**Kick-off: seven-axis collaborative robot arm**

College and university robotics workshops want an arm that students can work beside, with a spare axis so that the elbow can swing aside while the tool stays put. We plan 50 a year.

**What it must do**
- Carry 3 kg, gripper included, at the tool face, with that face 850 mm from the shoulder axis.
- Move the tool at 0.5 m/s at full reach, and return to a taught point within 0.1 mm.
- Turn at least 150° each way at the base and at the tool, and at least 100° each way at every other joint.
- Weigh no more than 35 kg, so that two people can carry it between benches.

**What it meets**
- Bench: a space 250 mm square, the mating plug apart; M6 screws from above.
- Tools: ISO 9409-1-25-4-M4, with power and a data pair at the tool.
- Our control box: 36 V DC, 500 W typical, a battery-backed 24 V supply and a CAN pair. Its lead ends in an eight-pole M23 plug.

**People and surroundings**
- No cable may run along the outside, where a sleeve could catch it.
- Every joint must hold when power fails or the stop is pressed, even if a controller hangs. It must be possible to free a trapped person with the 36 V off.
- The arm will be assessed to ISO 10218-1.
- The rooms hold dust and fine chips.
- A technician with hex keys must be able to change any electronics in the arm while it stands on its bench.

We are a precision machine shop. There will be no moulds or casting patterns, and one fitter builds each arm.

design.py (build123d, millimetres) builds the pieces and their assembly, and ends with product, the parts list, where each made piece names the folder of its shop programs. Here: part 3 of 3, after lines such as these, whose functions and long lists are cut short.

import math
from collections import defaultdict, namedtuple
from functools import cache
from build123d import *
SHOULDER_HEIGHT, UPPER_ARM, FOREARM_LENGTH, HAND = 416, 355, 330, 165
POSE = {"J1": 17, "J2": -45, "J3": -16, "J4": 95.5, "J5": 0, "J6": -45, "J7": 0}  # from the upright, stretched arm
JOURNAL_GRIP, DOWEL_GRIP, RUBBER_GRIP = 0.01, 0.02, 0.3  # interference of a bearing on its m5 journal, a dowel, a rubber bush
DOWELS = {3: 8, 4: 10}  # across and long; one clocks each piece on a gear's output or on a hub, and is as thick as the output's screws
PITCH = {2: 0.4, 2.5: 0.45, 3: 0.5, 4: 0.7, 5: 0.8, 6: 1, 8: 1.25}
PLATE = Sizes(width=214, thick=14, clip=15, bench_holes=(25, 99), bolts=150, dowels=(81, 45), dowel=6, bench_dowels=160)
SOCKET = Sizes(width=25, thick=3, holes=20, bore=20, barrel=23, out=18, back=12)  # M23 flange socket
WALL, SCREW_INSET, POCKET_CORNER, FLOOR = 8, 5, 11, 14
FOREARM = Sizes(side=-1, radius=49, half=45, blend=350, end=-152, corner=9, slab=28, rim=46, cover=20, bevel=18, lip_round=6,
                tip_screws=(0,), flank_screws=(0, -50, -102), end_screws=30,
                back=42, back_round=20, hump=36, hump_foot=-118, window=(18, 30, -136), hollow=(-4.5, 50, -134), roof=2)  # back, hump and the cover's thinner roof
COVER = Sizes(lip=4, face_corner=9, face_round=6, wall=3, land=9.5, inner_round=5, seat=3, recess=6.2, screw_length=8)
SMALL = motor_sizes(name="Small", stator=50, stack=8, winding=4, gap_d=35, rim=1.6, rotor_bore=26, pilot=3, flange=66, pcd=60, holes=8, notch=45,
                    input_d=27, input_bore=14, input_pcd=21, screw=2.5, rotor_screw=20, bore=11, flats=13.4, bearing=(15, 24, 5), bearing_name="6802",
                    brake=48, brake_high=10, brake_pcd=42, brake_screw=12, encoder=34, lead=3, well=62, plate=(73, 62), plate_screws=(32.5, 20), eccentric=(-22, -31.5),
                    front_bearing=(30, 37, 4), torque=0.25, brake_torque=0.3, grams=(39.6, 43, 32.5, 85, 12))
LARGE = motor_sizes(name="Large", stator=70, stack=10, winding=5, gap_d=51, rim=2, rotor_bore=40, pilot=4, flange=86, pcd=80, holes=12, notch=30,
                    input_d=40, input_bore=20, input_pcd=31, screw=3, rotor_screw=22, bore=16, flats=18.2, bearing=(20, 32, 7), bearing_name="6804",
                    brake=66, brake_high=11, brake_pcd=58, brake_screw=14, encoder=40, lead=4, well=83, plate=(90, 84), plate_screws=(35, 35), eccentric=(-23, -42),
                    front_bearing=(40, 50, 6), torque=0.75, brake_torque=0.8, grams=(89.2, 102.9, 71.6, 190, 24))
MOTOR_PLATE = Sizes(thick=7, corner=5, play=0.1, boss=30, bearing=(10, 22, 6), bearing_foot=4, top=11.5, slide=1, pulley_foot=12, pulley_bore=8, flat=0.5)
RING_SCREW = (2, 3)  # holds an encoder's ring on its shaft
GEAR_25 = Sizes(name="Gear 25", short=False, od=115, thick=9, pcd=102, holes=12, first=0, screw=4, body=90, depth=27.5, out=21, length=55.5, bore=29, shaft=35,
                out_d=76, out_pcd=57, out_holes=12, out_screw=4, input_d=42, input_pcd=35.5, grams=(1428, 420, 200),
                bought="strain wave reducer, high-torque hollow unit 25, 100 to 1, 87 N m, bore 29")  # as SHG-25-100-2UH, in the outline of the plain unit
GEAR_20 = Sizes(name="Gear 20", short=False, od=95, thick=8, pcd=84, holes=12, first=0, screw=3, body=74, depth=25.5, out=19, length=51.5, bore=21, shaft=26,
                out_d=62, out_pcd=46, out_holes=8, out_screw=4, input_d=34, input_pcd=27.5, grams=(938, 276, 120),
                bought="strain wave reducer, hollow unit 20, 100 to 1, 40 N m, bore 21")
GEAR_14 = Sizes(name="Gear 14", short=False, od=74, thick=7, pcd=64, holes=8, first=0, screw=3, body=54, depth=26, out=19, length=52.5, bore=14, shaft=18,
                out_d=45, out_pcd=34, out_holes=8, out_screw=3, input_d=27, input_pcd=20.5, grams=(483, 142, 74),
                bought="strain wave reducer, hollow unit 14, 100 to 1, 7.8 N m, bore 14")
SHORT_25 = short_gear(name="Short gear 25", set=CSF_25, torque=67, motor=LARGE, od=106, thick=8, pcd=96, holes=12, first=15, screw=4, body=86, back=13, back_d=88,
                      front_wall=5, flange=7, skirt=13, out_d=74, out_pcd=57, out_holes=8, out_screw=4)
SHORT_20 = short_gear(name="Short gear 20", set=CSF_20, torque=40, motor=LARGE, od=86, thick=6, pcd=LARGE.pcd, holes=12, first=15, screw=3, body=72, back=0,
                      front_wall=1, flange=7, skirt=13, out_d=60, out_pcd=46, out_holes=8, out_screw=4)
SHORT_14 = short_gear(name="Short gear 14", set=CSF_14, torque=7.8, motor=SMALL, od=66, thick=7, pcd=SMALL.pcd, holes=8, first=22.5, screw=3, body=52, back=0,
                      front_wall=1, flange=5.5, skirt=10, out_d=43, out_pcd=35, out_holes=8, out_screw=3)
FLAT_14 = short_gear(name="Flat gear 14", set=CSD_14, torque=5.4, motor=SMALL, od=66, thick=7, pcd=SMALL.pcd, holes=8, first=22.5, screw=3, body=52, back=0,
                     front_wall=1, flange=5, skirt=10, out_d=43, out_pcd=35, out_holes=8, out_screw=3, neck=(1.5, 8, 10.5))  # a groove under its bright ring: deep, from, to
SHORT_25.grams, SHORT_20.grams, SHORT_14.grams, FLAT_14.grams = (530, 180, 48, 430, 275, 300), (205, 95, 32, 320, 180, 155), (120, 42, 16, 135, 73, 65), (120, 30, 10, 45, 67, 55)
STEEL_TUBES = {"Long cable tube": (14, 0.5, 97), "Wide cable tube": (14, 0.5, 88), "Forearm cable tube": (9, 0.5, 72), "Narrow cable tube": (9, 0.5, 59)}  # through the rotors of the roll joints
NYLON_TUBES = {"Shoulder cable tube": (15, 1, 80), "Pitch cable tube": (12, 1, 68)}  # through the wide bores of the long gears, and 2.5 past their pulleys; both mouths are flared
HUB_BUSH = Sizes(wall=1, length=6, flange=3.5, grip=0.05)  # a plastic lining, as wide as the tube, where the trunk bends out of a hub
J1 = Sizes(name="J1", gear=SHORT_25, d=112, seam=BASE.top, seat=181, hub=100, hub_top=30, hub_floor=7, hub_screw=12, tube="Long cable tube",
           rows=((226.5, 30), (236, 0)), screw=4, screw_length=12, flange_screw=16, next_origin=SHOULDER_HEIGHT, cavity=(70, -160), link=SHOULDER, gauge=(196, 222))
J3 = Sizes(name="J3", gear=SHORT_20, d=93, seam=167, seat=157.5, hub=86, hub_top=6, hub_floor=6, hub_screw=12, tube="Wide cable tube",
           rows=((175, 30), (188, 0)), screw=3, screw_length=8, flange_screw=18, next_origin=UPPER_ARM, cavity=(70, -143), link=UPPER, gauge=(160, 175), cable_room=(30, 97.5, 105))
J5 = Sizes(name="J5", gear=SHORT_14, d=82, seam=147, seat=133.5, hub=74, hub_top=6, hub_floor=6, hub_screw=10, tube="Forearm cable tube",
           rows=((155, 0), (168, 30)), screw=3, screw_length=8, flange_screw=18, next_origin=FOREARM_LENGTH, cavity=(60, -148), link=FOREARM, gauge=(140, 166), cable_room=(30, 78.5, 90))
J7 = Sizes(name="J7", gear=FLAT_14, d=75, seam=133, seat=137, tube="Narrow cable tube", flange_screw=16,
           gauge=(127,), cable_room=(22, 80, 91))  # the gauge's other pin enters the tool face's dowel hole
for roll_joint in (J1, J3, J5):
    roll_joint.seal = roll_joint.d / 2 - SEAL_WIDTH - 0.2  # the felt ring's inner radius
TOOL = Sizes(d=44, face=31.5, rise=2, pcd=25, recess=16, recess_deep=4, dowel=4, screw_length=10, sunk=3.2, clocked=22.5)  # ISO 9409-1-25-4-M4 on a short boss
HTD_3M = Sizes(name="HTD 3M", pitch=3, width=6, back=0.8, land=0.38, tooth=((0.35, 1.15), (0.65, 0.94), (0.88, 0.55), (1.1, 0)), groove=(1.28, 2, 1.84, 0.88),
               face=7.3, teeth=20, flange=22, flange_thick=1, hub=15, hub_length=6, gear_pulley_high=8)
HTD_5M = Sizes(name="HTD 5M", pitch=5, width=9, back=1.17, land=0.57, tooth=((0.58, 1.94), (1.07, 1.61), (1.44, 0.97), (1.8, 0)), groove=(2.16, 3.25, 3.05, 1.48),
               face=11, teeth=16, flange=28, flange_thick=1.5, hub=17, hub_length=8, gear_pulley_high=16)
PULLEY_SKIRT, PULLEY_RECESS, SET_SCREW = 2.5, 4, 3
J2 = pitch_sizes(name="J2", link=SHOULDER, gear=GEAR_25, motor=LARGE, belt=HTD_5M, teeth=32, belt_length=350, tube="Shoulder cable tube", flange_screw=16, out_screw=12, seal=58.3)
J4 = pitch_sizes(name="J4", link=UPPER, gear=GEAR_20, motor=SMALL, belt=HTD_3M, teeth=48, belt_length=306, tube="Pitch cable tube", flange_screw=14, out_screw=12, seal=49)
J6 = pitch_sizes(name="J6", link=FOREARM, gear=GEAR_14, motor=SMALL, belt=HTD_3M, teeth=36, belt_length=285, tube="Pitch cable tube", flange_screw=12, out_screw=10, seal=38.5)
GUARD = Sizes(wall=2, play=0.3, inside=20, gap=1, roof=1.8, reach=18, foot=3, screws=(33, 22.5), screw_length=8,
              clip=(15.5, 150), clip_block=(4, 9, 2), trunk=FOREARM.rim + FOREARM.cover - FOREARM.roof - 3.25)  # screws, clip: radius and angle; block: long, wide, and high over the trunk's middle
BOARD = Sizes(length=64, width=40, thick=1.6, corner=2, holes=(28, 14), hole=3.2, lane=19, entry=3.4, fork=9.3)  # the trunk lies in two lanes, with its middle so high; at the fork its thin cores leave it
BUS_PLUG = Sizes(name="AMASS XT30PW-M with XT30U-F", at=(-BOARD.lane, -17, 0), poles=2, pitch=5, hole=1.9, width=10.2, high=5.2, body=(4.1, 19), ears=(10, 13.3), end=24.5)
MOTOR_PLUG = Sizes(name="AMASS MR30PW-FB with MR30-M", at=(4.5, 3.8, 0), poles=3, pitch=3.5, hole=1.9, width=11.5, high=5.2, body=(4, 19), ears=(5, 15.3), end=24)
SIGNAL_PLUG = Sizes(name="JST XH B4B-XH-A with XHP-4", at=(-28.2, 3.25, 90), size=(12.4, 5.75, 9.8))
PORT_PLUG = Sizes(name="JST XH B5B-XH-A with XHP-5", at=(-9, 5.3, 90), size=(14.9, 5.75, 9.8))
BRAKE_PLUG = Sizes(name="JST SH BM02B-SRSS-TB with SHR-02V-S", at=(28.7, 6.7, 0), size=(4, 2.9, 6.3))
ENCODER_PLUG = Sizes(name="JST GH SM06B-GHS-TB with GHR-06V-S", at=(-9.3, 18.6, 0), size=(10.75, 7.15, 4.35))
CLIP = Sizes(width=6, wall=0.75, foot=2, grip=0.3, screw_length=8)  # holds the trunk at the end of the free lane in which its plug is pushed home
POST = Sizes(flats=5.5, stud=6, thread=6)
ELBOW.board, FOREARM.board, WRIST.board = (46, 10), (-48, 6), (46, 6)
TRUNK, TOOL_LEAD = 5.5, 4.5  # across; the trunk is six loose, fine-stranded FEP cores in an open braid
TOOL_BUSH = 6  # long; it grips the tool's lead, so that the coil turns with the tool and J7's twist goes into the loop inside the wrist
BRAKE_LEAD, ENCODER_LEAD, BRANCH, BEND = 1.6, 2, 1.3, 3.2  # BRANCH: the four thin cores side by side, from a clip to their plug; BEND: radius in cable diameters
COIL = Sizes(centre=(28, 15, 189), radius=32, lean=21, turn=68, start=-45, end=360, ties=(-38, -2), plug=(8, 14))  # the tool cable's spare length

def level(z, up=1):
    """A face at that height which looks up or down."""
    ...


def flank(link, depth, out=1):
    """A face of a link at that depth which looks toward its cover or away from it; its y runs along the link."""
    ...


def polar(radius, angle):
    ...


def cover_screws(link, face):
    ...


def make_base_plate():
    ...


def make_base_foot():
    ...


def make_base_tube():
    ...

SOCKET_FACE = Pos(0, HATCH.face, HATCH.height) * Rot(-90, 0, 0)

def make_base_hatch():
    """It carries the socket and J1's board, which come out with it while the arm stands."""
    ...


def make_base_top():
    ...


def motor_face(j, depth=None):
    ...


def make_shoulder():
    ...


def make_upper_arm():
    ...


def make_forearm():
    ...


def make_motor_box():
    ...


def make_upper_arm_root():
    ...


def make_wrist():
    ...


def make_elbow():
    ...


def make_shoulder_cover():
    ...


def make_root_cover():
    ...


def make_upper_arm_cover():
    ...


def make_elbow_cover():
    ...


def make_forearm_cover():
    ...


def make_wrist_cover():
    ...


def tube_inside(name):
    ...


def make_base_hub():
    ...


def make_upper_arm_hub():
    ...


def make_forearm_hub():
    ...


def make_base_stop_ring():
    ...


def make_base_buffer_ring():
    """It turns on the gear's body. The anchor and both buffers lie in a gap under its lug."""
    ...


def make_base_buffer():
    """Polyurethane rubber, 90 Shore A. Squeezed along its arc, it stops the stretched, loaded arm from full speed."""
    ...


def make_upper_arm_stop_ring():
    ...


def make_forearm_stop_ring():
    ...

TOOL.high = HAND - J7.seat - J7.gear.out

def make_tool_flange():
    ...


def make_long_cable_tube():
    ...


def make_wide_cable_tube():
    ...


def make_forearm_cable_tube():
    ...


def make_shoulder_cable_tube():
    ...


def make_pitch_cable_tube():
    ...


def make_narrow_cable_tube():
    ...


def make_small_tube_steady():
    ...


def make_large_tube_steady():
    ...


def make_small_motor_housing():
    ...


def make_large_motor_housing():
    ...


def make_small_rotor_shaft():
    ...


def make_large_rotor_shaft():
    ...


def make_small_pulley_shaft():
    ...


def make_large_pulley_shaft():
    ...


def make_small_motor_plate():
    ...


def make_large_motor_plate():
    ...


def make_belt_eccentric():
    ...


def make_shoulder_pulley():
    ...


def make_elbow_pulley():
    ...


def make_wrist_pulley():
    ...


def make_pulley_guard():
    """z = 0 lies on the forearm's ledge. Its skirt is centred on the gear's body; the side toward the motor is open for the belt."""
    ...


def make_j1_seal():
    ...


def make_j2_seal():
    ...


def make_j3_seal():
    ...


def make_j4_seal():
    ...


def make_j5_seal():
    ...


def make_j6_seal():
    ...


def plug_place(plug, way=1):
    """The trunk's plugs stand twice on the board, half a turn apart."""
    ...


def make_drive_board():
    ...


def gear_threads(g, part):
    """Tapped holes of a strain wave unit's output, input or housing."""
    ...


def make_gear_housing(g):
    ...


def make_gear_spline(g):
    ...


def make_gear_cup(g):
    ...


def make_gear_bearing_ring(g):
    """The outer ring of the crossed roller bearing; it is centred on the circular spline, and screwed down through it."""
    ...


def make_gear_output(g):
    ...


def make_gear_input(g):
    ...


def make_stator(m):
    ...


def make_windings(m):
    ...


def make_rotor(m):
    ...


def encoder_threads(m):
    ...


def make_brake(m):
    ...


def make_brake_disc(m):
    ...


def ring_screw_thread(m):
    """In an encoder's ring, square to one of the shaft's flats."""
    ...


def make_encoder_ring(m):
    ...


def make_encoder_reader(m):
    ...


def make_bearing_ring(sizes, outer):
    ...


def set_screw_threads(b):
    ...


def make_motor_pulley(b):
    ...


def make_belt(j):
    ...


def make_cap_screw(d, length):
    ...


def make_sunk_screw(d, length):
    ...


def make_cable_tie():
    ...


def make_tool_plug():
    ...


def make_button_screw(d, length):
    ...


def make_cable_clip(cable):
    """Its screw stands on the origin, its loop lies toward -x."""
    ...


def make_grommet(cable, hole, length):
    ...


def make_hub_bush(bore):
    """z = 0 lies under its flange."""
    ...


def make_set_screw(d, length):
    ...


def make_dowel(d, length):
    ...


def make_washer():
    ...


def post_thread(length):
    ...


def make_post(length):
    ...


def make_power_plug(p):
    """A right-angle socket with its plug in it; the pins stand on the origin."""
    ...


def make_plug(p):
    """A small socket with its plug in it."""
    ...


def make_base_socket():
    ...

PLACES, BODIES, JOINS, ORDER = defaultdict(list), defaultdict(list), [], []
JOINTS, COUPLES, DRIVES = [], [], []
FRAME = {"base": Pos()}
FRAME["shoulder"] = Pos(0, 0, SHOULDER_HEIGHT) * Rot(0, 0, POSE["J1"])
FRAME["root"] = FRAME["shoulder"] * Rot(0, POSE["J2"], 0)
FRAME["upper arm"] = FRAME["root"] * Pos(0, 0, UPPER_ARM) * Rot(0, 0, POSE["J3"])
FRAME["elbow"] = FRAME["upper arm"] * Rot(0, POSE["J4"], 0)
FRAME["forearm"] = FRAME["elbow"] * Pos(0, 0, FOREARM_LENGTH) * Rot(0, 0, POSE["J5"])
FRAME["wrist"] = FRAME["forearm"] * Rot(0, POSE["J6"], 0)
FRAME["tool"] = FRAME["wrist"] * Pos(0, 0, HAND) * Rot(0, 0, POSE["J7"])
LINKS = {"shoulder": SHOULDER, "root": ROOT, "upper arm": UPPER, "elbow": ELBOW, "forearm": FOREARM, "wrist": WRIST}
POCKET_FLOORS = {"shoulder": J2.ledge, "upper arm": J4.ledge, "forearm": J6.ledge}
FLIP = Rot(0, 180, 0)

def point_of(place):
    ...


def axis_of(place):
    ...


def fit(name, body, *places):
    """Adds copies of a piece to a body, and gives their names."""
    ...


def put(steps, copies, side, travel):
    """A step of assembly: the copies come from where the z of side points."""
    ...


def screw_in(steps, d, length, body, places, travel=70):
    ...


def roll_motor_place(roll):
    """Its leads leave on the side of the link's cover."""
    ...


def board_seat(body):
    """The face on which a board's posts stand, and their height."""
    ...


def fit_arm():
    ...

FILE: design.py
def fit_covers():
    for body, link in LINKS.items():
        rim = FRAME[body] * flank(link, link.rim)
        put(ORDER, fit(f"{body.capitalize()} cover", body, rim), rim, 40)
        screw_in(ORDER, 3, COVER.screw_length, body, cover_screws(link, rim * level(COVER.seat)))


# ================================================================ cables
CABLES = []


def spot(body, frame, x, y, z):
    return body, (frame * Pos(x, y, z)).position


def inside(body, *corners):
    """Points in a link: across, along, and deep toward the cover. In the base they are x, y and z."""
    return [spot(body, Pos() if body == "base" else FRAME[body] * flank(LINKS[body], 0), *corner) for corner in corners]


def on_axis(body, z):
    return spot(body, FRAME[body], 0, 0, z)


def board_top(body):
    face, high = board_seat(body)
    return face * Pos(0, 0, high + BOARD.thick)

def mouth(body, plug, way=1):
    """Where a cable leaves a plug: the body, a place whose z looks along the cable, and how far that stays straight; the trunk, through its clip."""
    at = board_top(body) * plug_place(plug, way)
    if plug is BUS_PLUG:
        return body, at * Pos(0, plug.end, BOARD.entry) * Rot(-90, 0, 0), BOARD.holes[1] + CLIP.width / 2 - plug.at[1] - plug.end
    if plug is MOTOR_PLUG:
        return body, at * Pos(0, plug.end, BOARD.entry) * Rot(-90, 0, 0), 0
    return body, at * (Pos(0, plug.size[1] / 2, plug.size[2] / 2) * Rot(-90, 0, 0) if plug is ENCODER_PLUG else level(plug.size[2])), 0


def bend_run(d, before, after):
    return BEND * d * math.tan(math.radians(before.get_angle(after)) / 2)


def lay(d, finish, *corners):
    """A cable from corner to corner, with each corner rounded to its bend radius."""
    ways = [(b - a).normalized() for (_, a), (_, b) in zip(corners, corners[1:])]
    through = [(*corners[0], ways[0])]
    for (body, point), before, after in zip(corners[1:], ways, ways[1:]):
        run = bend_run(d, before, after)
        for end, way in ((point - before * run, before), (point + after * run, after)):
            through += [(body, end, way)] if min((end - other).length for other in (through[-1][1], corners[-1][1])) > 0.5 else []
    through.append((*corners[-1], ways[-1]))
    CABLES.append({"d": d, "finish": finish, "through": [[body, [round(v, 2) for v in point], [round(v, 4) for v in way]] for body, point, way in through]})


def between(d, start, end, *corners):
    """All corners of a cable from one mouth to another, with those at which it may first turn."""
    way = [spot(body, place, 0, 0, straight) for body, place, straight in (start, end)]
    way[1:1] = corners
    for _ in range(20):
        for k, beside, (body, place, straight) in ((0, 1, start), (-1, -2, end)):
            way[k] = spot(body, place, 0, 0, straight + bend_run(d, Plane(place).z_dir, way[beside][1] - way[k][1]))
    return [spot(*start[:2], 0, 0, 0), *way, spot(*end[:2], 0, 0, 0)]


def on_coil(angle):
    """A place on the tool cable's coil, with its z along the cable; each turn lies beside the last."""
    frame = FRAME["tool"] * Pos(0, 0, -HAND) * Pos(*COIL.centre) * Rot(0, -COIL.lean, 0) * Rot(0, 0, COIL.turn)
    return frame * Rot(0, angle, 0) * Pos(0, (0.5 - angle / 360) * TOOL_LEAD, COIL.radius) * Rot(0, 90, 0)


def trunk_mouth(body, onward):
    """The plug that takes the trunk in or sends it on; a driving link's board lies half a turn round."""
    return mouth(body, BUS_PLUG, (1 if onward else -1) * (-1 if body in POCKET_FLOORS else 1))


def lay_trunk():
    """Every stretch lies in a slack loop beside its joint, held only by the clips at its ends and, at J6, by one on the pulley guard, and twists 360 degrees a metre at most."""

    def stretch(start, end, *corners):
        lay(TRUNK, "black rubber", *between(TRUNK, start, end, *corners))

    def through_roll(body, moves, roll, loop, entry, turn, *corners):
        stretch(trunk_mouth(body, True), trunk_mouth(moves, False), *inside(body, *loop), on_axis(body, entry), on_axis(body, roll.seat),
                on_axis(moves, roll.seat + roll.gear.out / 2 - roll.next_origin), on_axis(moves, turn), *inside(moves, *corners))

    def through_pitch(body, moves, entry, *loop):
        stretch(trunk_mouth(body, True), trunk_mouth(moves, False), *entry, *inside(body, (0, 0, FLOOR)), *inside(moves, (0, 0, 0), *loop))

    radius, angle = GUARD.clip
    clip = "forearm", FRAME["forearm"] * flank(FOREARM, GUARD.trunk) * Rot(0, 0, angle) * Pos(radius, 0) * Rot(0, 90, 0), 0
    over_guard = between(TRUNK, trunk_mouth("forearm", True), clip, *inside("forearm", (-46, 11, 30)))[2:-1]
    over_guard += inside("forearm", (*polar(radius - BEND * TRUNK, angle), GUARD.trunk), (*polar(radius - BEND * TRUNK, angle), 2 * FLOOR))
    stretch(("base", SOCKET_FACE * level(-SOCKET.back, -1), 0), trunk_mouth("base", False), *inside("base", (32, 59, 156)))
    through_roll("base", "shoulder", J1, [(21, 49, 34), (-28, -17, 20)], 122, -192, (18, -119, 89))
    through_pitch("shoulder", "root", inside("shoulder", (0, 0, 74)), (0, 0, 81), (-5, -38, 87), (18, -48, 31))
    through_roll("root", "upper arm", J3, [(-43, 103, 58), (-25, 27, 85), (12, 0, 83), (25, 61, 48)], 105, -148, (10, -131, 49), (18, -97, 67))
    through_pitch("upper arm", "elbow", inside("upper arm", (0, 0, 72)), (0, 0, 98), (-38, -33, 71), (33, -39, 35))
    through_roll("elbow", "forearm", J5, [(-38, 101, 50), (-26, 25, 87), (16, -20, 88), (28, 57, 55)], 82, -150, (12, -137, 35), (25, -104, 45))
    through_pitch("forearm", "wrist", over_guard, (0, 0, 21), (19, 58, 49), (-17, 66, 48), (-27, 28, 37), (-17, -6, 31), (18, -29, 26))


def lay_tool_lead():
    """From its clip it goes once round the wrist, and so takes J7's twist at under 360 degrees a metre; beyond the bush, the coil turns with the tool."""
    loop = inside("wrist", (-34, 105, 10), (23, 94, 49), (19, -49, 23), (-53, 3, 33), (23, 22, 52), (-8, 72, 40))
    bush = "tool", FRAME["tool"] * level(-TOOL.recess_deep, -1), TOOL_BUSH
    way = between(TOOL_LEAD, trunk_mouth("wrist", True), bush, *loop, on_axis("wrist", 83), on_axis("wrist", J7.seat))
    outside = between(TOOL_LEAD, ("tool", FRAME["tool"], 0), ("tool", on_coil(COIL.start) * FLIP, 0))
    lay(TOOL_LEAD, "black rubber", *way, *outside[1:])
    plug = on_coil(COIL.end) * Rot(10, 0, 0) * Pos(0, -1, 14)
    CABLES[-1]["through"][-1:] = [["tool", point_of(place), axis_of(place)] for place in [*map(on_coil, range(COIL.start, COIL.end + 1, 45)), plug]]
    fit("Tool plug", "tool", plug)
    fit("Cable tie", "tool", *(on_coil(angle) * Pos(0, -TOOL_LEAD / 2) * Rot(0, 0, 180) for angle in COIL.ties))


def lay_branches():
    """Between clip and power plug the thin cores leave the braid for their own plug; all four of the tool's lead go to its port."""
    for body in ("base", *LINKS):
        for way in (-1, 1):
            fork = body, board_top(body) * Rot(0, 0, 90 - 90 * way) * Pos(-BOARD.lane, BOARD.fork, BOARD.entry), TRUNK / 2
            lay(BRANCH, "black rubber", *between(BRANCH, fork, mouth(body, PORT_PLUG if (body, way) == ("wrist", 1) else SIGNAL_PLUG, way)))


def leads_of(m):
    return (m.lead, "orange rubber", MOTOR_PLUG), (BRAKE_LEAD, "red rubber", BRAKE_PLUG), (ENCODER_LEAD, "grey rubber", ENCODER_PLUG)


def lead_mouths(m, body, at, turns):
    """Where motor, brake and encoder give off their leads; turns: the angles of the last two."""
    winding = m.stack_end - m.winding
    return [(body, at * Pos(0, m.lead_radius, winding) * FLIP, winding - m.back + 4), (body, at * Pos(*polar(m.lead_radius, turns[0]), m.brake_end) * FLIP, 0),
            (body, at * Rot(0, 0, turns[1]) * Pos(m.encoder / 2, 0, m.encoder_seat - 4) * Rot(0, 90, 0), 0)]


def lay_roll_leads(roll, body, bows=((), (), ())):
    m = roll.gear.motor
    for (d, finish, plug), start, bow in zip(leads_of(m), lead_mouths(m, body, FRAME[body] * roll_motor_place(roll), (115, 65)), bows):
        lay(d, finish, *between(d, start, mouth(body, plug), *inside(body, *bow)))


def lay_pitch_leads(j, body, *bows):
    """They turn in the well, rise through the notches of the motor plate and run along the walls, clear of belt and pulley."""
    m, at = j.motor, FRAME[body] * motor_face(j)
    out, starts = (m.barrel + m.well) / 4 + 0.1, lead_mouths(m, body, at * Rot(0, 0, 180 - m.notch), (m.notch + 20, m.notch + 180))
    for (d, finish, plug), (_, start, _), (x, y), bow in zip(leads_of(m), starts, ((-out, -1.3), (-out, 3), (out, 0)), bows):
        u, v, z = (at.inverse() * start).position
        low = z if plug is ENCODER_PLUG else m.brake_end - BEND * d - 0.6
        well = [(u, v, z), *[(u, v, low)] * (low < z), (x, y, low)]
        rest = between(d, (body, at * Pos(x, y, MOTOR_PLATE.thick - 2), 0), mouth(body, plug), *inside(body, *bow))
        lay(d, finish, *(spot(body, at, *corner) for corner in well), *rest[1:])


BODIES["base"] = []
fit_arm()
lay_trunk()
lay_tool_lead()
lay_branches()
lay_roll_leads(J1, "base", ([(1, 24, 38), (-5, 50, 39)], [(-27, 4, 39), (-35, 10, 43)], [(32, 31, 32), (24, 40, 29)]))  # long enough to draw the hatch out
lay_pitch_leads(J2, "shoulder", [(-43, -113, 66)], [(-48, -108, 60)], [(21, -96, 69)])
lay_roll_leads(J3, "root")
lay_pitch_leads(J4, "upper arm", [(-29, -100, 57)], [(-36, -98, 48)], [(17, -87, 59)])
lay_roll_leads(J5, "elbow")
lay_pitch_leads(J6, "forearm", [], [(-33, -97, 41)], [])
lay_roll_leads(J7, "wrist")
fit_covers()
# Each stretch of the trunk comes tested, with the plugs of one end on it. At the other end the thin cores pass the tube with their crimped contacts, which then click
# into their plug; the two power cores are soldered to theirs after threading.
ORDER += [{"put": ["Tool plug-1"], "in_place": "threaded"}, {"put": ["Cable tie-1", "Cable tie-2"], "in_place": "tied"}]


# ================================================================ parts list
ALUMINIUM, STEEL, TOUGH_STEEL, NYLON, FELT = "aluminium 6061-T6", "steel C45", "alloy steel 42CrMo4", "PA6", "felt"
HARD_ALUMINIUM, STAINLESS, ACETAL, RUBBER, PRINTED_NYLON = "aluminium 7075-T6", "stainless steel 304", "acetal (POM)", "rubber PU", "PA12"
SATIN = "aluminium"


def made(finish, *names, material=ALUMINIUM):
    return {name: {"folder": name.lower().replace(" ", "_"), "material": material, "finish": finish} for name in names}


def unit(name, material, finish, grams, *threads, **more):
    tapped = [{"male": False, "d": h.d, "pitch": PITCH[h.d], "from": point_of(place), "to": point_of(place * Pos(0, 0, -h.depth))} for h in threads for place in h.places]
    return {"bought": name, "material": material, "finish": finish, "grams": grams, **({"threads": tapped} if tapped else {}), **more}


def gear_pieces(g):
    weights = iter(g.grams)
    tapped = [gear_threads(g, "housing")] if g.short and g.back else []
    pieces = {f"{g.name} housing": unit(g.bought, "alloy steel", "blackened steel" if g.short else "steel", next(weights), *tapped)}
    if g.short:
        pieces |= {f"{g.name} {part}": unit(g.bought, material, "steel", next(weights)) for part, material in (("spline", "ductile iron"), ("cup", "alloy steel"), ("bearing", "bearing steel"))}
        for side, grams in zip(("inner", "outer"), (7, 16) if g.motor is LARGE else (2, 5)):
            pieces[f"{g.name} input bearing {side} ring"] = unit(g.bought, "bearing steel", "steel", grams)  # 6708 or 6706
    return pieces | {f"{g.name} {part}": unit(g.bought, "alloy steel", "blackened steel" if g.short else "steel", next(weights), gear_threads(g, part)) for part in ("output", "input")}


def motor_pieces(m, b):
    stack, windings, rotor, brake, encoder = m.grams
    motor = f"frameless servo motor kit, stator {m.stator}, stack {m.stack}, bore {m.rotor_bore}, {m.torque} N m"  # no Hall sensors; wound for 48 V, so it turns slower on 36
    holder = f"slim spring-applied brake {m.brake_torque} N m, 24 V, {m.brake} x {m.brake_high}, with centring recess {m.encoder}"
    reader = f"magnetic absolute multi-turn encoder ring and reader {m.encoder}, 17 bit, 3.3 V, counts turns without a battery"
    pulley = f"timing pulley {b.name}, {b.teeth} teeth, {b.width} mm belt, bore {MOTOR_PLATE.pulley_bore}"
    return {f"{m.name} stator": unit(motor, "laminated silicon steel", "steel", stack),
            f"{m.name} windings": unit(motor, "copper, potted", "copper", windings),
            f"{m.name} rotor": unit(motor, "steel ring with neodymium magnets", "nickel", rotor),
            f"{m.name} brake": unit(holder, "steel", "zinc steel", round(0.85 * brake), encoder_threads(m)),
            f"{m.name} brake disc": unit(holder, "steel with friction lining", "blackened steel", round(0.15 * brake)),
            f"{m.name} encoder": unit(reader, "glass-epoxy board in a moulded case", "dark green plastic", encoder / 2),
            f"{m.name} encoder ring": unit(reader, "stainless steel with a magnetised rim", "steel", encoder / 2, ring_screw_thread(m)),
            f"{m.name} lead grommet": unit(f"rubber cable bush, bore {m.lead}, for a hole of {m.lead + 2}", "rubber EPDM", "black rubber", 0.1),
            f"{m.name} motor pulley": unit(pulley, "aluminium", "aluminium", 2 * b.width, set_screw_threads(b))}


def post_piece(length):
    post = unit(f"brass board post M3, male and female, {length} long, hexagon {POST.flats}", "brass", "brass", round(0.21 * length + 0.1, 1), post_thread(length))
    post["threads"].append({"male": True, "d": 3, "pitch": PITCH[3], "from": [0, 0, 0], "to": [0, 0, -POST.stud]})
    return post


def standard_pieces():
    # Cap screws are class 12.9, the others 10.9. Those in gears, motors, pulleys and sleeves are set with threadlocker, which no join names
    norms = {"Screw": "ISO4762", "Countersunk": "ISO10642", "Button": "ISO7380"}
    pieces = {name: {"bought": f"{norms[name.split()[0]]} {name.split()[-1]}", "finish": "nickel"} for name in PLACES if name.split()[0] in norms}
    for length in (J7.flange_screw, TOOL.screw_length):  # in the black flanges of J7 and tool
        pieces[f"Screw M3x{length}"]["finish"] = "blackened steel"
    pieces |= {name: {"bought": f"BEARING {name.split()[1]}"} for name in PLACES if name.startswith("Bearing")}
    pieces |= {name: post_piece(int(name.split()[1])) for name in PLACES if name.startswith("Post")}
    pieces |= {f"Cable clip {d}": unit(f"nylon P-clip for a cable of {d}, {CLIP.width} wide, for M3", "PA66", "white plastic", 0.3) for d in (TRUNK, TOOL_LEAD)}
    pieces |= {f"Hub bush {d:g}": unit(f"flanged plastic bush, bore {d:g}, for a hole of {d + 2 * HUB_BUSH.wall:g}, {HUB_BUSH.length} long", "PA66", "white plastic", round(d / 25, 1))
               for d in (tube_inside(J1.tube), tube_inside(J5.tube))}
    pieces |= {f"Dowel {d}x{length}": {"bought": f"ISO2338 {d}x{length}"} for d, length in DOWELS.items()}
    return pieces | {"Set screw": {"bought": f"ISO4026 M{SET_SCREW}x4"}, "Ring set screw": {"bought": "ISO4026 M{}x{}".format(*RING_SCREW)},
                     "Washer": {"bought": "ISO7089 M8"}, "Dowel": {"bought": f"ISO2338 {PLATE.dowel}x16"}}


def parts_list():
    pieces = (made("#e6e4dc paint", "Base plate")
              | made(SATIN, "Base foot", "Base tube", "Base hatch", "Base top", "Shoulder", "Upper arm root", "Upper arm", "Elbow", "Forearm", "Wrist", "Motor box")
              | made(SATIN, *(f"{body.capitalize()} cover" for body in LINKS))
              | made(SATIN, "Base hub", "Forearm hub", "Small motor plate", "Large motor plate", "Shoulder pulley", "Elbow pulley", "Wrist pulley")
              | made(SATIN, "Upper arm hub", material=HARD_ALUMINIUM)  # its lug meets the stop without a buffer
              | made("#e8e2d0 plastic", *NYLON_TUBES, material=NYLON)
              | made("white plastic", "Pulley guard", material=PRINTED_NYLON)
              | made("stainless steel", *STEEL_TUBES, material=STAINLESS)
              | made("white plastic", "Small tube steady", "Large tube steady", material=ACETAL)
              | made("black rubber", "Base buffer", material=RUBBER)
              | made("black anodised", "Small motor housing", "Large motor housing", "Tool flange")
              | made("blackened steel", "Small rotor shaft", "Large rotor shaft", "Small pulley shaft", "Large pulley shaft", "Belt eccentric", material=STEEL)
              | made("blackened steel", "Base stop ring", "Base buffer ring", "Upper arm stop ring", "Forearm stop ring", material=TOUGH_STEEL)
              | made("black felt", *(f"{j.name} seal" for j in (J1, J2, J3, J4, J5, J6)), material=FELT)
              | made("green", "Drive board", material="FR4"))
    for g in (SHORT_25, GEAR_25, SHORT_20, GEAR_20, SHORT_14, GEAR_14, FLAT_14):
        pieces |= gear_pieces(g)
    pieces |= motor_pieces(SMALL, HTD_3M) | motor_pieces(LARGE, HTD_5M) | standard_pieces()
    for j in (J2, J4, J6):
        name = f"timing belt round-tooth {j.belt.pitch} mm, {j.belt.width} wide, endless, {j.belt_length} long, {j.belt_length // j.belt.pitch} teeth"
        pieces[f"{j.name} belt"] = unit(name, "rubber CR with glass cords", "black rubber", round(j.belt_length * j.belt.width * j.belt.pitch / 1250), flexible=True)
    return pieces | {"Bus plug": unit(f"{BUS_PLUG.name}, keyed right-angle board socket and plug, 2 poles, 15 A, 30 A peak", "PA", "yellow plastic", 2.5),
                     "Motor plug": unit(f"{MOTOR_PLUG.name}, keyed right-angle board socket and plug, 3 poles, 15 A, 30 A peak", "PA", "yellow plastic", 3),
                     "Signal plug": unit(f"{SIGNAL_PLUG.name}, keyed board socket and plug, 4 poles, 3 A", "PA66", "white plastic", 0.8),
                     "End plug": unit(f"{SIGNAL_PLUG.name}, keyed board socket and plug with 120 ohms across the CAN poles", "PA66", "white plastic", 0.8),
                     "Port plug": unit(f"{PORT_PLUG.name}, keyed board socket and plug, 5 poles, 3 A", "PA66", "white plastic", 1),
                     "Brake plug": unit(f"{BRAKE_PLUG.name}, keyed board socket and plug, 2 poles, 1 A", "PA66", "white plastic", 0.1),
                     "Encoder plug": unit(f"{ENCODER_PLUG.name}, keyed side-entry board socket and latching plug, 6 poles, 1 A", "PA66", "white plastic", 0.4),
                     "Base socket": unit("M23 flange socket, 8 poles, 30 A", "nickel-plated brass", "nickel", 60),
                     "Tool cable grommet": unit(f"rubber strain relief bush for a cable of {TOOL_LEAD}, for a hole of 8", "rubber EPDM", "black rubber", 0.4),
                     "Tool plug": unit("M8 cable socket, 4 poles, 4 A", "TPU", "black plastic", 4),
                     "Cable tie": unit("cable tie 2.5 x 100, nylon, 80 N", "PA66", "white plastic", 0.3, flexible=True)}


def reach_to(*angles):
    return {name: angle - POSE[name] for name, angle in zip(POSE, angles)}


if __name__ == "__main__":
    assembly = Compound(children=[
        *[place * make_base_plate() for place in PLACES["Base plate"]],  # Base plate
        *[place * make_base_foot() for place in PLACES["Base foot"]],  # Base foot
        *[place * make_drive_board() for place in PLACES["Drive board"]],  # Drive board
        *[place * make_base_tube() for place in PLACES["Base tube"]],  # Base tube
        *[place * make_base_hatch() for place in PLACES["Base hatch"]],  # Base hatch
        *[place * make_base_top() for place in PLACES["Base top"]],  # Base top
        *[place * make_large_motor_housing() for place in PLACES["Large motor housing"]],  # Large motor housing
        *[place * make_large_rotor_shaft() for place in PLACES["Large rotor shaft"]],  # Large rotor shaft
        *[place * make_base_stop_ring() for place in PLACES["Base stop ring"]],  # Base stop ring
        *[place * make_base_buffer_ring() for place in PLACES["Base buffer ring"]],  # Base buffer ring
        *[place * make_base_buffer() for place in PLACES["Base buffer"]],  # Base buffer
        *[place * make_j1_seal() for place in PLACES["J1 seal"]],  # J1 seal
        *[place * make_base_hub() for place in PLACES["Base hub"]],  # Base hub
        *[place * make_long_cable_tube() for place in PLACES["Long cable tube"]],  # Long cable tube
        *[place * make_large_tube_steady() for place in PLACES["Large tube steady"]],  # Large tube steady
        *[place * make_shoulder() for place in PLACES["Shoulder"]],  # Shoulder
        *[place * make_shoulder_pulley() for place in PLACES["Shoulder pulley"]],  # Shoulder pulley
        *[place * make_large_motor_plate() for place in PLACES["Large motor plate"]],  # Large motor plate
        *[place * make_large_pulley_shaft() for place in PLACES["Large pulley shaft"]],  # Large pulley shaft
        *[place * make_belt_eccentric() for place in PLACES["Belt eccentric"]],  # Belt eccentric
        *[place * make_shoulder_cable_tube() for place in PLACES["Shoulder cable tube"]],  # Shoulder cable tube
        *[place * make_j2_seal() for place in PLACES["J2 seal"]],  # J2 seal
        *[place * make_upper_arm_root() for place in PLACES["Upper arm root"]],  # Upper arm root
        *[place * make_wide_cable_tube() for place in PLACES["Wide cable tube"]],  # Wide cable tube
        *[place * make_upper_arm_stop_ring() for place in PLACES["Upper arm stop ring"]],  # Upper arm stop ring
        *[place * make_j3_seal() for place in PLACES["J3 seal"]],  # J3 seal
        *[place * make_upper_arm_hub() for place in PLACES["Upper arm hub"]],  # Upper arm hub
        *[place * make_upper_arm() for place in PLACES["Upper arm"]],  # Upper arm
        *[place * make_motor_box() for place in PLACES["Motor box"]],  # Motor box
        *[place * make_elbow_pulley() for place in PLACES["Elbow pulley"]],  # Elbow pulley
        *[place * make_small_motor_housing() for place in PLACES["Small motor housing"]],  # Small motor housing
        *[place * make_small_motor_plate() for place in PLACES["Small motor plate"]],  # Small motor plate
        *[place * make_small_pulley_shaft() for place in PLACES["Small pulley shaft"]],  # Small pulley shaft
        *[place * make_small_rotor_shaft() for place in PLACES["Small rotor shaft"]],  # Small rotor shaft
        *[place * make_j4_seal() for place in PLACES["J4 seal"]],  # J4 seal
        *[place * make_elbow() for place in PLACES["Elbow"]],  # Elbow
        *[place * make_pitch_cable_tube() for place in PLACES["Pitch cable tube"]],  # Pitch cable tube
        *[place * make_forearm_stop_ring() for place in PLACES["Forearm stop ring"]],  # Forearm stop ring
        *[place * make_j5_seal() for place in PLACES["J5 seal"]],  # J5 seal
        *[place * make_forearm_hub() for place in PLACES["Forearm hub"]],  # Forearm hub
        *[place * make_forearm_cable_tube() for place in PLACES["Forearm cable tube"]],  # Forearm cable tube
        *[place * make_small_tube_steady() for place in PLACES["Small tube steady"]],  # Small tube steady
        *[place * make_narrow_cable_tube() for place in PLACES["Narrow cable tube"]],  # Narrow cable tube
        *[place * make_forearm() for place in PLACES["Forearm"]],  # Forearm
        *[place * make_wrist_pulley() for place in PLACES["Wrist pulley"]],  # Wrist pulley
        *[place * make_pulley_guard() for place in PLACES["Pulley guard"]],  # Pulley guard
        *[place * make_j6_seal() for place in PLACES["J6 seal"]],  # J6 seal
        *[place * make_wrist() for place in PLACES["Wrist"]],  # Wrist
        *[place * make_tool_flange() for place in PLACES["Tool flange"]],  # Tool flange
        *[place * make_shoulder_cover() for place in PLACES["Shoulder cover"]],  # Shoulder cover
        *[place * make_root_cover() for place in PLACES["Root cover"]],  # Root cover
        *[place * make_upper_arm_cover() for place in PLACES["Upper arm cover"]],  # Upper arm cover
        *[place * make_elbow_cover() for place in PLACES["Elbow cover"]],  # Elbow cover
        *[place * make_forearm_cover() for place in PLACES["Forearm cover"]],  # Forearm cover
        *[place * make_wrist_cover() for place in PLACES["Wrist cover"]],  # Wrist cover
        *[place * make_gear_housing(GEAR_14) for place in PLACES["Gear 14 housing"]],  # Gear 14 housing
        *[place * make_gear_input(GEAR_14) for place in PLACES["Gear 14 input"]],  # Gear 14 input
        *[place * make_gear_output(GEAR_14) for place in PLACES["Gear 14 output"]],  # Gear 14 output
        *[place * make_gear_housing(GEAR_20) for place in PLACES["Gear 20 housing"]],  # Gear 20 housing
        *[place * make_gear_input(GEAR_20) for place in PLACES["Gear 20 input"]],  # Gear 20 input
        *[place * make_gear_output(GEAR_20) for place in PLACES["Gear 20 output"]],  # Gear 20 output
        *[place * make_gear_housing(GEAR_25) for place in PLACES["Gear 25 housing"]],  # Gear 25 housing
        *[place * make_gear_input(GEAR_25) for place in PLACES["Gear 25 input"]],  # Gear 25 input
        *[place * make_gear_output(GEAR_25) for place in PLACES["Gear 25 output"]],  # Gear 25 output
        *[place * make_gear_bearing_ring(SHORT_14) for place in PLACES["Short gear 14 bearing"]],  # Short gear 14 bearing
        *[place * make_gear_housing(SHORT_14) for place in PLACES["Short gear 14 housing"]],  # Short gear 14 housing
        *[place * make_gear_input(SHORT_14) for place in PLACES["Short gear 14 input"]],  # Short gear 14 input
        *[place * make_gear_output(SHORT_14) for place in PLACES["Short gear 14 output"]],  # Short gear 14 output
        *[place * make_gear_bearing_ring(SHORT_20) for place in PLACES["Short gear 20 bearing"]],  # Short gear 20 bearing
        *[place * make_gear_housing(SHORT_20) for place in PLACES["Short gear 20 housing"]],  # Short gear 20 housing
        *[place * make_gear_input(SHORT_20) for place in PLACES["Short gear 20 input"]],  # Short gear 20 input
        *[place * make_gear_output(SHORT_20) for place in PLACES["Short gear 20 output"]],  # Short gear 20 output
        *[place * make_gear_bearing_ring(SHORT_25) for place in PLACES["Short gear 25 bearing"]],  # Short gear 25 bearing
        *[place * make_gear_housing(SHORT_25) for place in PLACES["Short gear 25 housing"]],  # Short gear 25 housing
        *[place * make_gear_input(SHORT_25) for place in PLACES["Short gear 25 input"]],  # Short gear 25 input
        *[place * make_gear_output(SHORT_25) for place in PLACES["Short gear 25 output"]],  # Short gear 25 output
        *[place * make_gear_bearing_ring(FLAT_14) for place in PLACES["Flat gear 14 bearing"]],  # Flat gear 14 bearing
        *[place * make_gear_housing(FLAT_14) for place in PLACES["Flat gear 14 housing"]],  # Flat gear 14 housing
        *[place * make_gear_input(FLAT_14) for place in PLACES["Flat gear 14 input"]],  # Flat gear 14 input
        *[place * make_gear_output(FLAT_14) for place in PLACES["Flat gear 14 output"]],  # Flat gear 14 output
        *[place * make_gear_spline(SHORT_14) for place in PLACES["Short gear 14 spline"]],  # Short gear 14 spline
        *[place * make_gear_cup(SHORT_14) for place in PLACES["Short gear 14 cup"]],  # Short gear 14 cup
        *[place * make_gear_spline(SHORT_20) for place in PLACES["Short gear 20 spline"]],  # Short gear 20 spline
        *[place * make_gear_cup(SHORT_20) for place in PLACES["Short gear 20 cup"]],  # Short gear 20 cup
        *[place * make_gear_spline(SHORT_25) for place in PLACES["Short gear 25 spline"]],  # Short gear 25 spline
        *[place * make_gear_cup(SHORT_25) for place in PLACES["Short gear 25 cup"]],  # Short gear 25 cup
        *[place * make_gear_spline(FLAT_14) for place in PLACES["Flat gear 14 spline"]],  # Flat gear 14 spline
        *[place * make_gear_cup(FLAT_14) for place in PLACES["Flat gear 14 cup"]],  # Flat gear 14 cup
        *[place * make_bearing_ring(SMALL.front_bearing, outer=False) for place in PLACES["Flat gear 14 input bearing inner ring"]],  # Flat gear 14 input bearing inner ring
        *[place * make_bearing_ring(SMALL.front_bearing, outer=True) for place in PLACES["Flat gear 14 input bearing outer ring"]],  # Flat gear 14 input bearing outer ring
        *[place * make_bearing_ring(SMALL.front_bearing, outer=False) for place in PLACES["Short gear 14 input bearing inner ring"]],  # Short gear 14 input bearing inner ring
        *[place * make_bearing_ring(SMALL.front_bearing, outer=True) for place in PLACES["Short gear 14 input bearing outer ring"]],  # Short gear 14 input bearing outer ring
        *[place * make_bearing_ring(LARGE.front_bearing, outer=False) for place in PLACES["Short gear 20 input bearing inner ring"]],  # Short gear 20 input bearing inner ring
        *[place * make_bearing_ring(LARGE.front_bearing, outer=True) for place in PLACES["Short gear 20 input bearing outer ring"]],  # Short gear 20 input bearing outer ring
        *[place * make_bearing_ring(LARGE.front_bearing, outer=False) for place in PLACES["Short gear 25 input bearing inner ring"]],  # Short gear 25 input bearing inner ring
        *[place * make_bearing_ring(LARGE.front_bearing, outer=True) for place in PLACES["Short gear 25 input bearing outer ring"]],  # Short gear 25 input bearing outer ring
        *[place * make_bearing_ring(SMALL.bearing, outer=False) for place in PLACES["Bearing 6802 inner ring"]],  # Bearing 6802 inner ring
        *[place * make_bearing_ring(SMALL.bearing, outer=True) for place in PLACES["Bearing 6802 outer ring"]],  # Bearing 6802 outer ring
        *[place * make_bearing_ring(LARGE.bearing, outer=False) for place in PLACES["Bearing 6804 inner ring"]],  # Bearing 6804 inner ring
        *[place * make_bearing_ring(LARGE.bearing, outer=True) for place in PLACES["Bearing 6804 outer ring"]],  # Bearing 6804 outer ring
        *[place * make_bearing_ring(MOTOR_PLATE.bearing, outer=False) for place in PLACES["Bearing 6900 inner ring"]],  # Bearing 6900 inner ring
        *[place * make_bearing_ring(MOTOR_PLATE.bearing, outer=True) for place in PLACES["Bearing 6900 outer ring"]],  # Bearing 6900 outer ring
        *[place * make_brake(LARGE) for place in PLACES["Large brake"]],  # Large brake
        *[place * make_brake_disc(LARGE) for place in PLACES["Large brake disc"]],  # Large brake disc

        *[place * make_encoder_reader(LARGE) for place in PLACES["Large encoder"]],  # Large encoder
        *[place * make_encoder_ring(LARGE) for place in PLACES["Large encoder ring"]],  # Large encoder ring
        *[place * make_grommet(LARGE.lead, LARGE.lead + 2, 6) for place in PLACES["Large lead grommet"]],  # Large lead grommet
        *[place * make_motor_pulley(HTD_5M) for place in PLACES["Large motor pulley"]],  # Large motor pulley
        *[place * make_rotor(LARGE) for place in PLACES["Large rotor"]],  # Large rotor
        *[place * make_stator(LARGE) for place in PLACES["Large stator"]],  # Large stator
        *[place * make_windings(LARGE) for place in PLACES["Large windings"]],  # Large windings
        *[place * make_brake(SMALL) for place in PLACES["Small brake"]],  # Small brake
        *[place * make_brake_disc(SMALL) for place in PLACES["Small brake disc"]],  # Small brake disc
        *[place * make_encoder_reader(SMALL) for place in PLACES["Small encoder"]],  # Small encoder
        *[place * make_encoder_ring(SMALL) for place in PLACES["Small encoder ring"]],  # Small encoder ring
        *[place * make_grommet(SMALL.lead, SMALL.lead + 2, 6) for place in PLACES["Small lead grommet"]],  # Small lead grommet
        *[place * make_motor_pulley(HTD_3M) for place in PLACES["Small motor pulley"]],  # Small motor pulley
        *[place * make_rotor(SMALL) for place in PLACES["Small rotor"]],  # Small rotor
        *[place * make_stator(SMALL) for place in PLACES["Small stator"]],  # Small stator
        *[place * make_windings(SMALL) for place in PLACES["Small windings"]],  # Small windings
        *[place * make_base_socket() for place in PLACES["Base socket"]],  # Base socket
        *[place * make_power_plug(BUS_PLUG) for place in PLACES["Bus plug"]],  # Bus plug
        *[place * make_plug(SIGNAL_PLUG) for place in PLACES["Signal plug"]],  # Signal plug
        *[place * make_plug(SIGNAL_PLUG) for place in PLACES["End plug"]],  # End plug
        *[place * make_plug(PORT_PLUG) for place in PLACES["Port plug"]],  # Port plug
        *[place * make_plug(BRAKE_PLUG) for place in PLACES["Brake plug"]],  # Brake plug
        *[place * make_cable_clip(TOOL_LEAD) for place in PLACES["Cable clip 4.5"]],  # Cable clip 4.5
        *[place * make_cable_clip(TRUNK) for place in PLACES["Cable clip 5.5"]],  # Cable clip 5.5
        *[place * make_cable_tie() for place in PLACES["Cable tie"]],  # Cable tie
        *[place * make_dowel(PLATE.dowel, 16) for place in PLACES["Dowel"]],  # Dowel
        *[place * make_dowel(3, DOWELS[3]) for place in PLACES["Dowel 3x8"]],  # Dowel 3x8
        *[place * make_dowel(4, DOWELS[4]) for place in PLACES["Dowel 4x10"]],  # Dowel 4x10
        *[place * make_plug(ENCODER_PLUG) for place in PLACES["Encoder plug"]],  # Encoder plug
        *[place * make_hub_bush(tube_inside(J5.tube)) for place in PLACES["Hub bush 8"]],  # Hub bush 8
        *[place * make_hub_bush(tube_inside(J1.tube)) for place in PLACES["Hub bush 13"]],  # Hub bush 13
        *[place * make_belt(J2) for place in PLACES["J2 belt"]],  # J2 belt
        *[place * make_belt(J4) for place in PLACES["J4 belt"]],  # J4 belt
        *[place * make_belt(J6) for place in PLACES["J6 belt"]],  # J6 belt
        *[place * make_power_plug(MOTOR_PLUG) for place in PLACES["Motor plug"]],  # Motor plug
        *[place * make_post(6) for place in PLACES["Post 6"]],  # Post 6
        *[place * make_post(10) for place in PLACES["Post 10"]],  # Post 10
        *[place * make_post(25) for place in PLACES["Post 25"]],  # Post 25
        *[place * make_post(30) for place in PLACES["Post 30"]],  # Post 30
        *[place * make_post(40) for place in PLACES["Post 40"]],  # Post 40
        *[place * make_grommet(TOOL_LEAD - RUBBER_GRIP, tube_inside(J7.tube), TOOL_BUSH) for place in PLACES["Tool cable grommet"]],  # Tool cable grommet
        *[place * make_tool_plug() for place in PLACES["Tool plug"]],  # Tool plug
        *[place * make_washer() for place in PLACES["Washer"]],  # Washer
        *[place * make_button_screw(3, 8) for place in PLACES["Button screw M3x8"]],  # Button screw M3x8
        *[place * make_sunk_screw(3, 8) for place in PLACES["Countersunk screw M3x8"]],  # Countersunk screw M3x8
        *[place * make_sunk_screw(4, 12) for place in PLACES["Countersunk screw M4x12"]],  # Countersunk screw M4x12
        *[place * make_sunk_screw(5, 12) for place in PLACES["Countersunk screw M5x12"]],  # Countersunk screw M5x12
        *[place * make_cap_screw(2, 10) for place in PLACES["Screw M2x10"]],  # Screw M2x10
        *[place * make_cap_screw(2, 12) for place in PLACES["Screw M2x12"]],  # Screw M2x12
        *[place * make_cap_screw(2.5, 12) for place in PLACES["Screw M2.5x12"]],  # Screw M2.5x12
        *[place * make_cap_screw(2.5, 20) for place in PLACES["Screw M2.5x20"]],  # Screw M2.5x20
        *[place * make_cap_screw(3, 6) for place in PLACES["Screw M3x6"]],  # Screw M3x6
        *[place * make_cap_screw(3, 8) for place in PLACES["Screw M3x8"]],  # Screw M3x8
        *[place * make_cap_screw(3, 10) for place in PLACES["Screw M3x10"]],  # Screw M3x10
        *[place * make_cap_screw(3, 12) for place in PLACES["Screw M3x12"]],  # Screw M3x12
        *[place * make_cap_screw(3, 14) for place in PLACES["Screw M3x14"]],  # Screw M3x14
        *[place * make_cap_screw(3, 16) for place in PLACES["Screw M3x16"]],  # Screw M3x16
        *[place * make_cap_screw(3, 18) for place in PLACES["Screw M3x18"]],  # Screw M3x18
        *[place * make_cap_screw(3, 22) for place in PLACES["Screw M3x22"]],  # Screw M3x22
        *[place * make_cap_screw(3, 30) for place in PLACES["Screw M3x30"]],  # Screw M3x30
        *[place * make_cap_screw(4, 12) for place in PLACES["Screw M4x12"]],  # Screw M4x12
        *[place * make_cap_screw(4, 14) for place in PLACES["Screw M4x14"]],  # Screw M4x14
        *[place * make_cap_screw(4, 16) for place in PLACES["Screw M4x16"]],  # Screw M4x16
        *[place * make_cap_screw(8, 25) for place in PLACES["Screw M8x25"]],  # Screw M8x25
        *[place * make_set_screw(SET_SCREW, 4) for place in PLACES["Set screw"]],  # Set screw
        *[place * make_set_screw(*RING_SCREW) for place in PLACES["Ring set screw"]],  # Ring set screw
    ])

    product = {
        "name": "Seven-axis lightweight arm, 3 kg",
        "yearly": 50,
        "pieces": parts_list(),
        "bodies": dict(BODIES),
        "joins": JOINS,
        "joints": JOINTS,
        "couples": COUPLES,
        "drives": DRIVES,
        "tools": [{"on": "Tool flange-1", "at": point_of(FRAME["tool"]), "payload_kg": 3}],
        # Rails, from the control box through the M23 socket, whose earth pole is bonded to the base:
        #   36 V, 14 A (28 A peak) for the bridges, behind the box's 30 A trip and its braking clamp at 39 V.
        #   24 V, 0.3 A standby, battery-backed and fused at 1 A in the box. It feeds logic only, which takes the higher of these two rails through diodes;
        #   each board makes from that 12 V, 0.3 A for its gate drivers and 3.3 V, 0.2 A for controller, transceivers and encoder.
        #   24 V, 2.1 A stop line, battery-backed, through a 3 A fuse and the two contacts of the box's safety relay. It is the only supply of the seven brake coils.
        # Stop: the box's button opens that relay and cuts the 36 V. All brakes then lose their current and fall shut, whatever a controller or its switch does,
        #   and each timer's break input shuts its bridges off.
        #   To free a person, the box's hold-to-run button raises the stop line alone, with the 36 V still off, and the chosen joint's board opens its brake.
        # Trunk: socket, J1 board in the base, J2 in the shoulder, J3 in the root, J4 in the upper arm, J5 in the elbow, J6 in the forearm, J7 in the wrist.
        #   36 V and ground are 14 AWG all the way, on the bus plugs; the stop line, 0.34 mm2, and the standby rail and the twisted CAN pair, 0.14, go to the signal plugs.
        #   Each board has a 10 A slow fuse for its bridges. The CAN transceivers stand 60 V either way; the wrist's end plug holds the 120 ohms that end the bus.
        # Tool lead: 36 V behind the wrist board's 3 A fuse, ground, and an RS-485 pair with a 60 V transceiver of its own. The arm's CAN bus doesn't leave the wrist.
        #   On every board the CAN pair and the RS-485 pair each have a TVS array at their socket, which stands off 36 V.
        # At each of the seven joints: motor on the board's three half bridges, orange lead (J1 to J3: 7.2 A, 15 A peak; J4 to J7: 3.4 A, 9 A peak);
        #   brake, 24 V, 0.3 A, from the stop line to the board's low-side switch, whose gate is driven with 12 V, red lead; encoder on the board's SPI port, grey lead.
        #   The board's LED is for service, with the cover off.
        "cables": CABLES,
        "order": ORDER,
        "show": [{"move": reach_to(-35, 35, 20, 75, -15, 68, 40), "seconds": 1.6},
                 {"move": reach_to(-35, 55, 20, 72, -20, 52, 40), "seconds": 0.7},
                 {"move": reach_to(10, 10, -40, 70, 60, 60, -60), "seconds": 1.2},
                 {"move": reach_to(140, 50, -30, 70, 35, 65, -150), "seconds": 1.5},
                 {"move": reach_to(*POSE.values()), "seconds": 1.5}],
        "stands": False,
        "mounted": ["Base plate-1"],
        "spec": {"grams": 30000, "volts": 36, "watts": 500},
    }
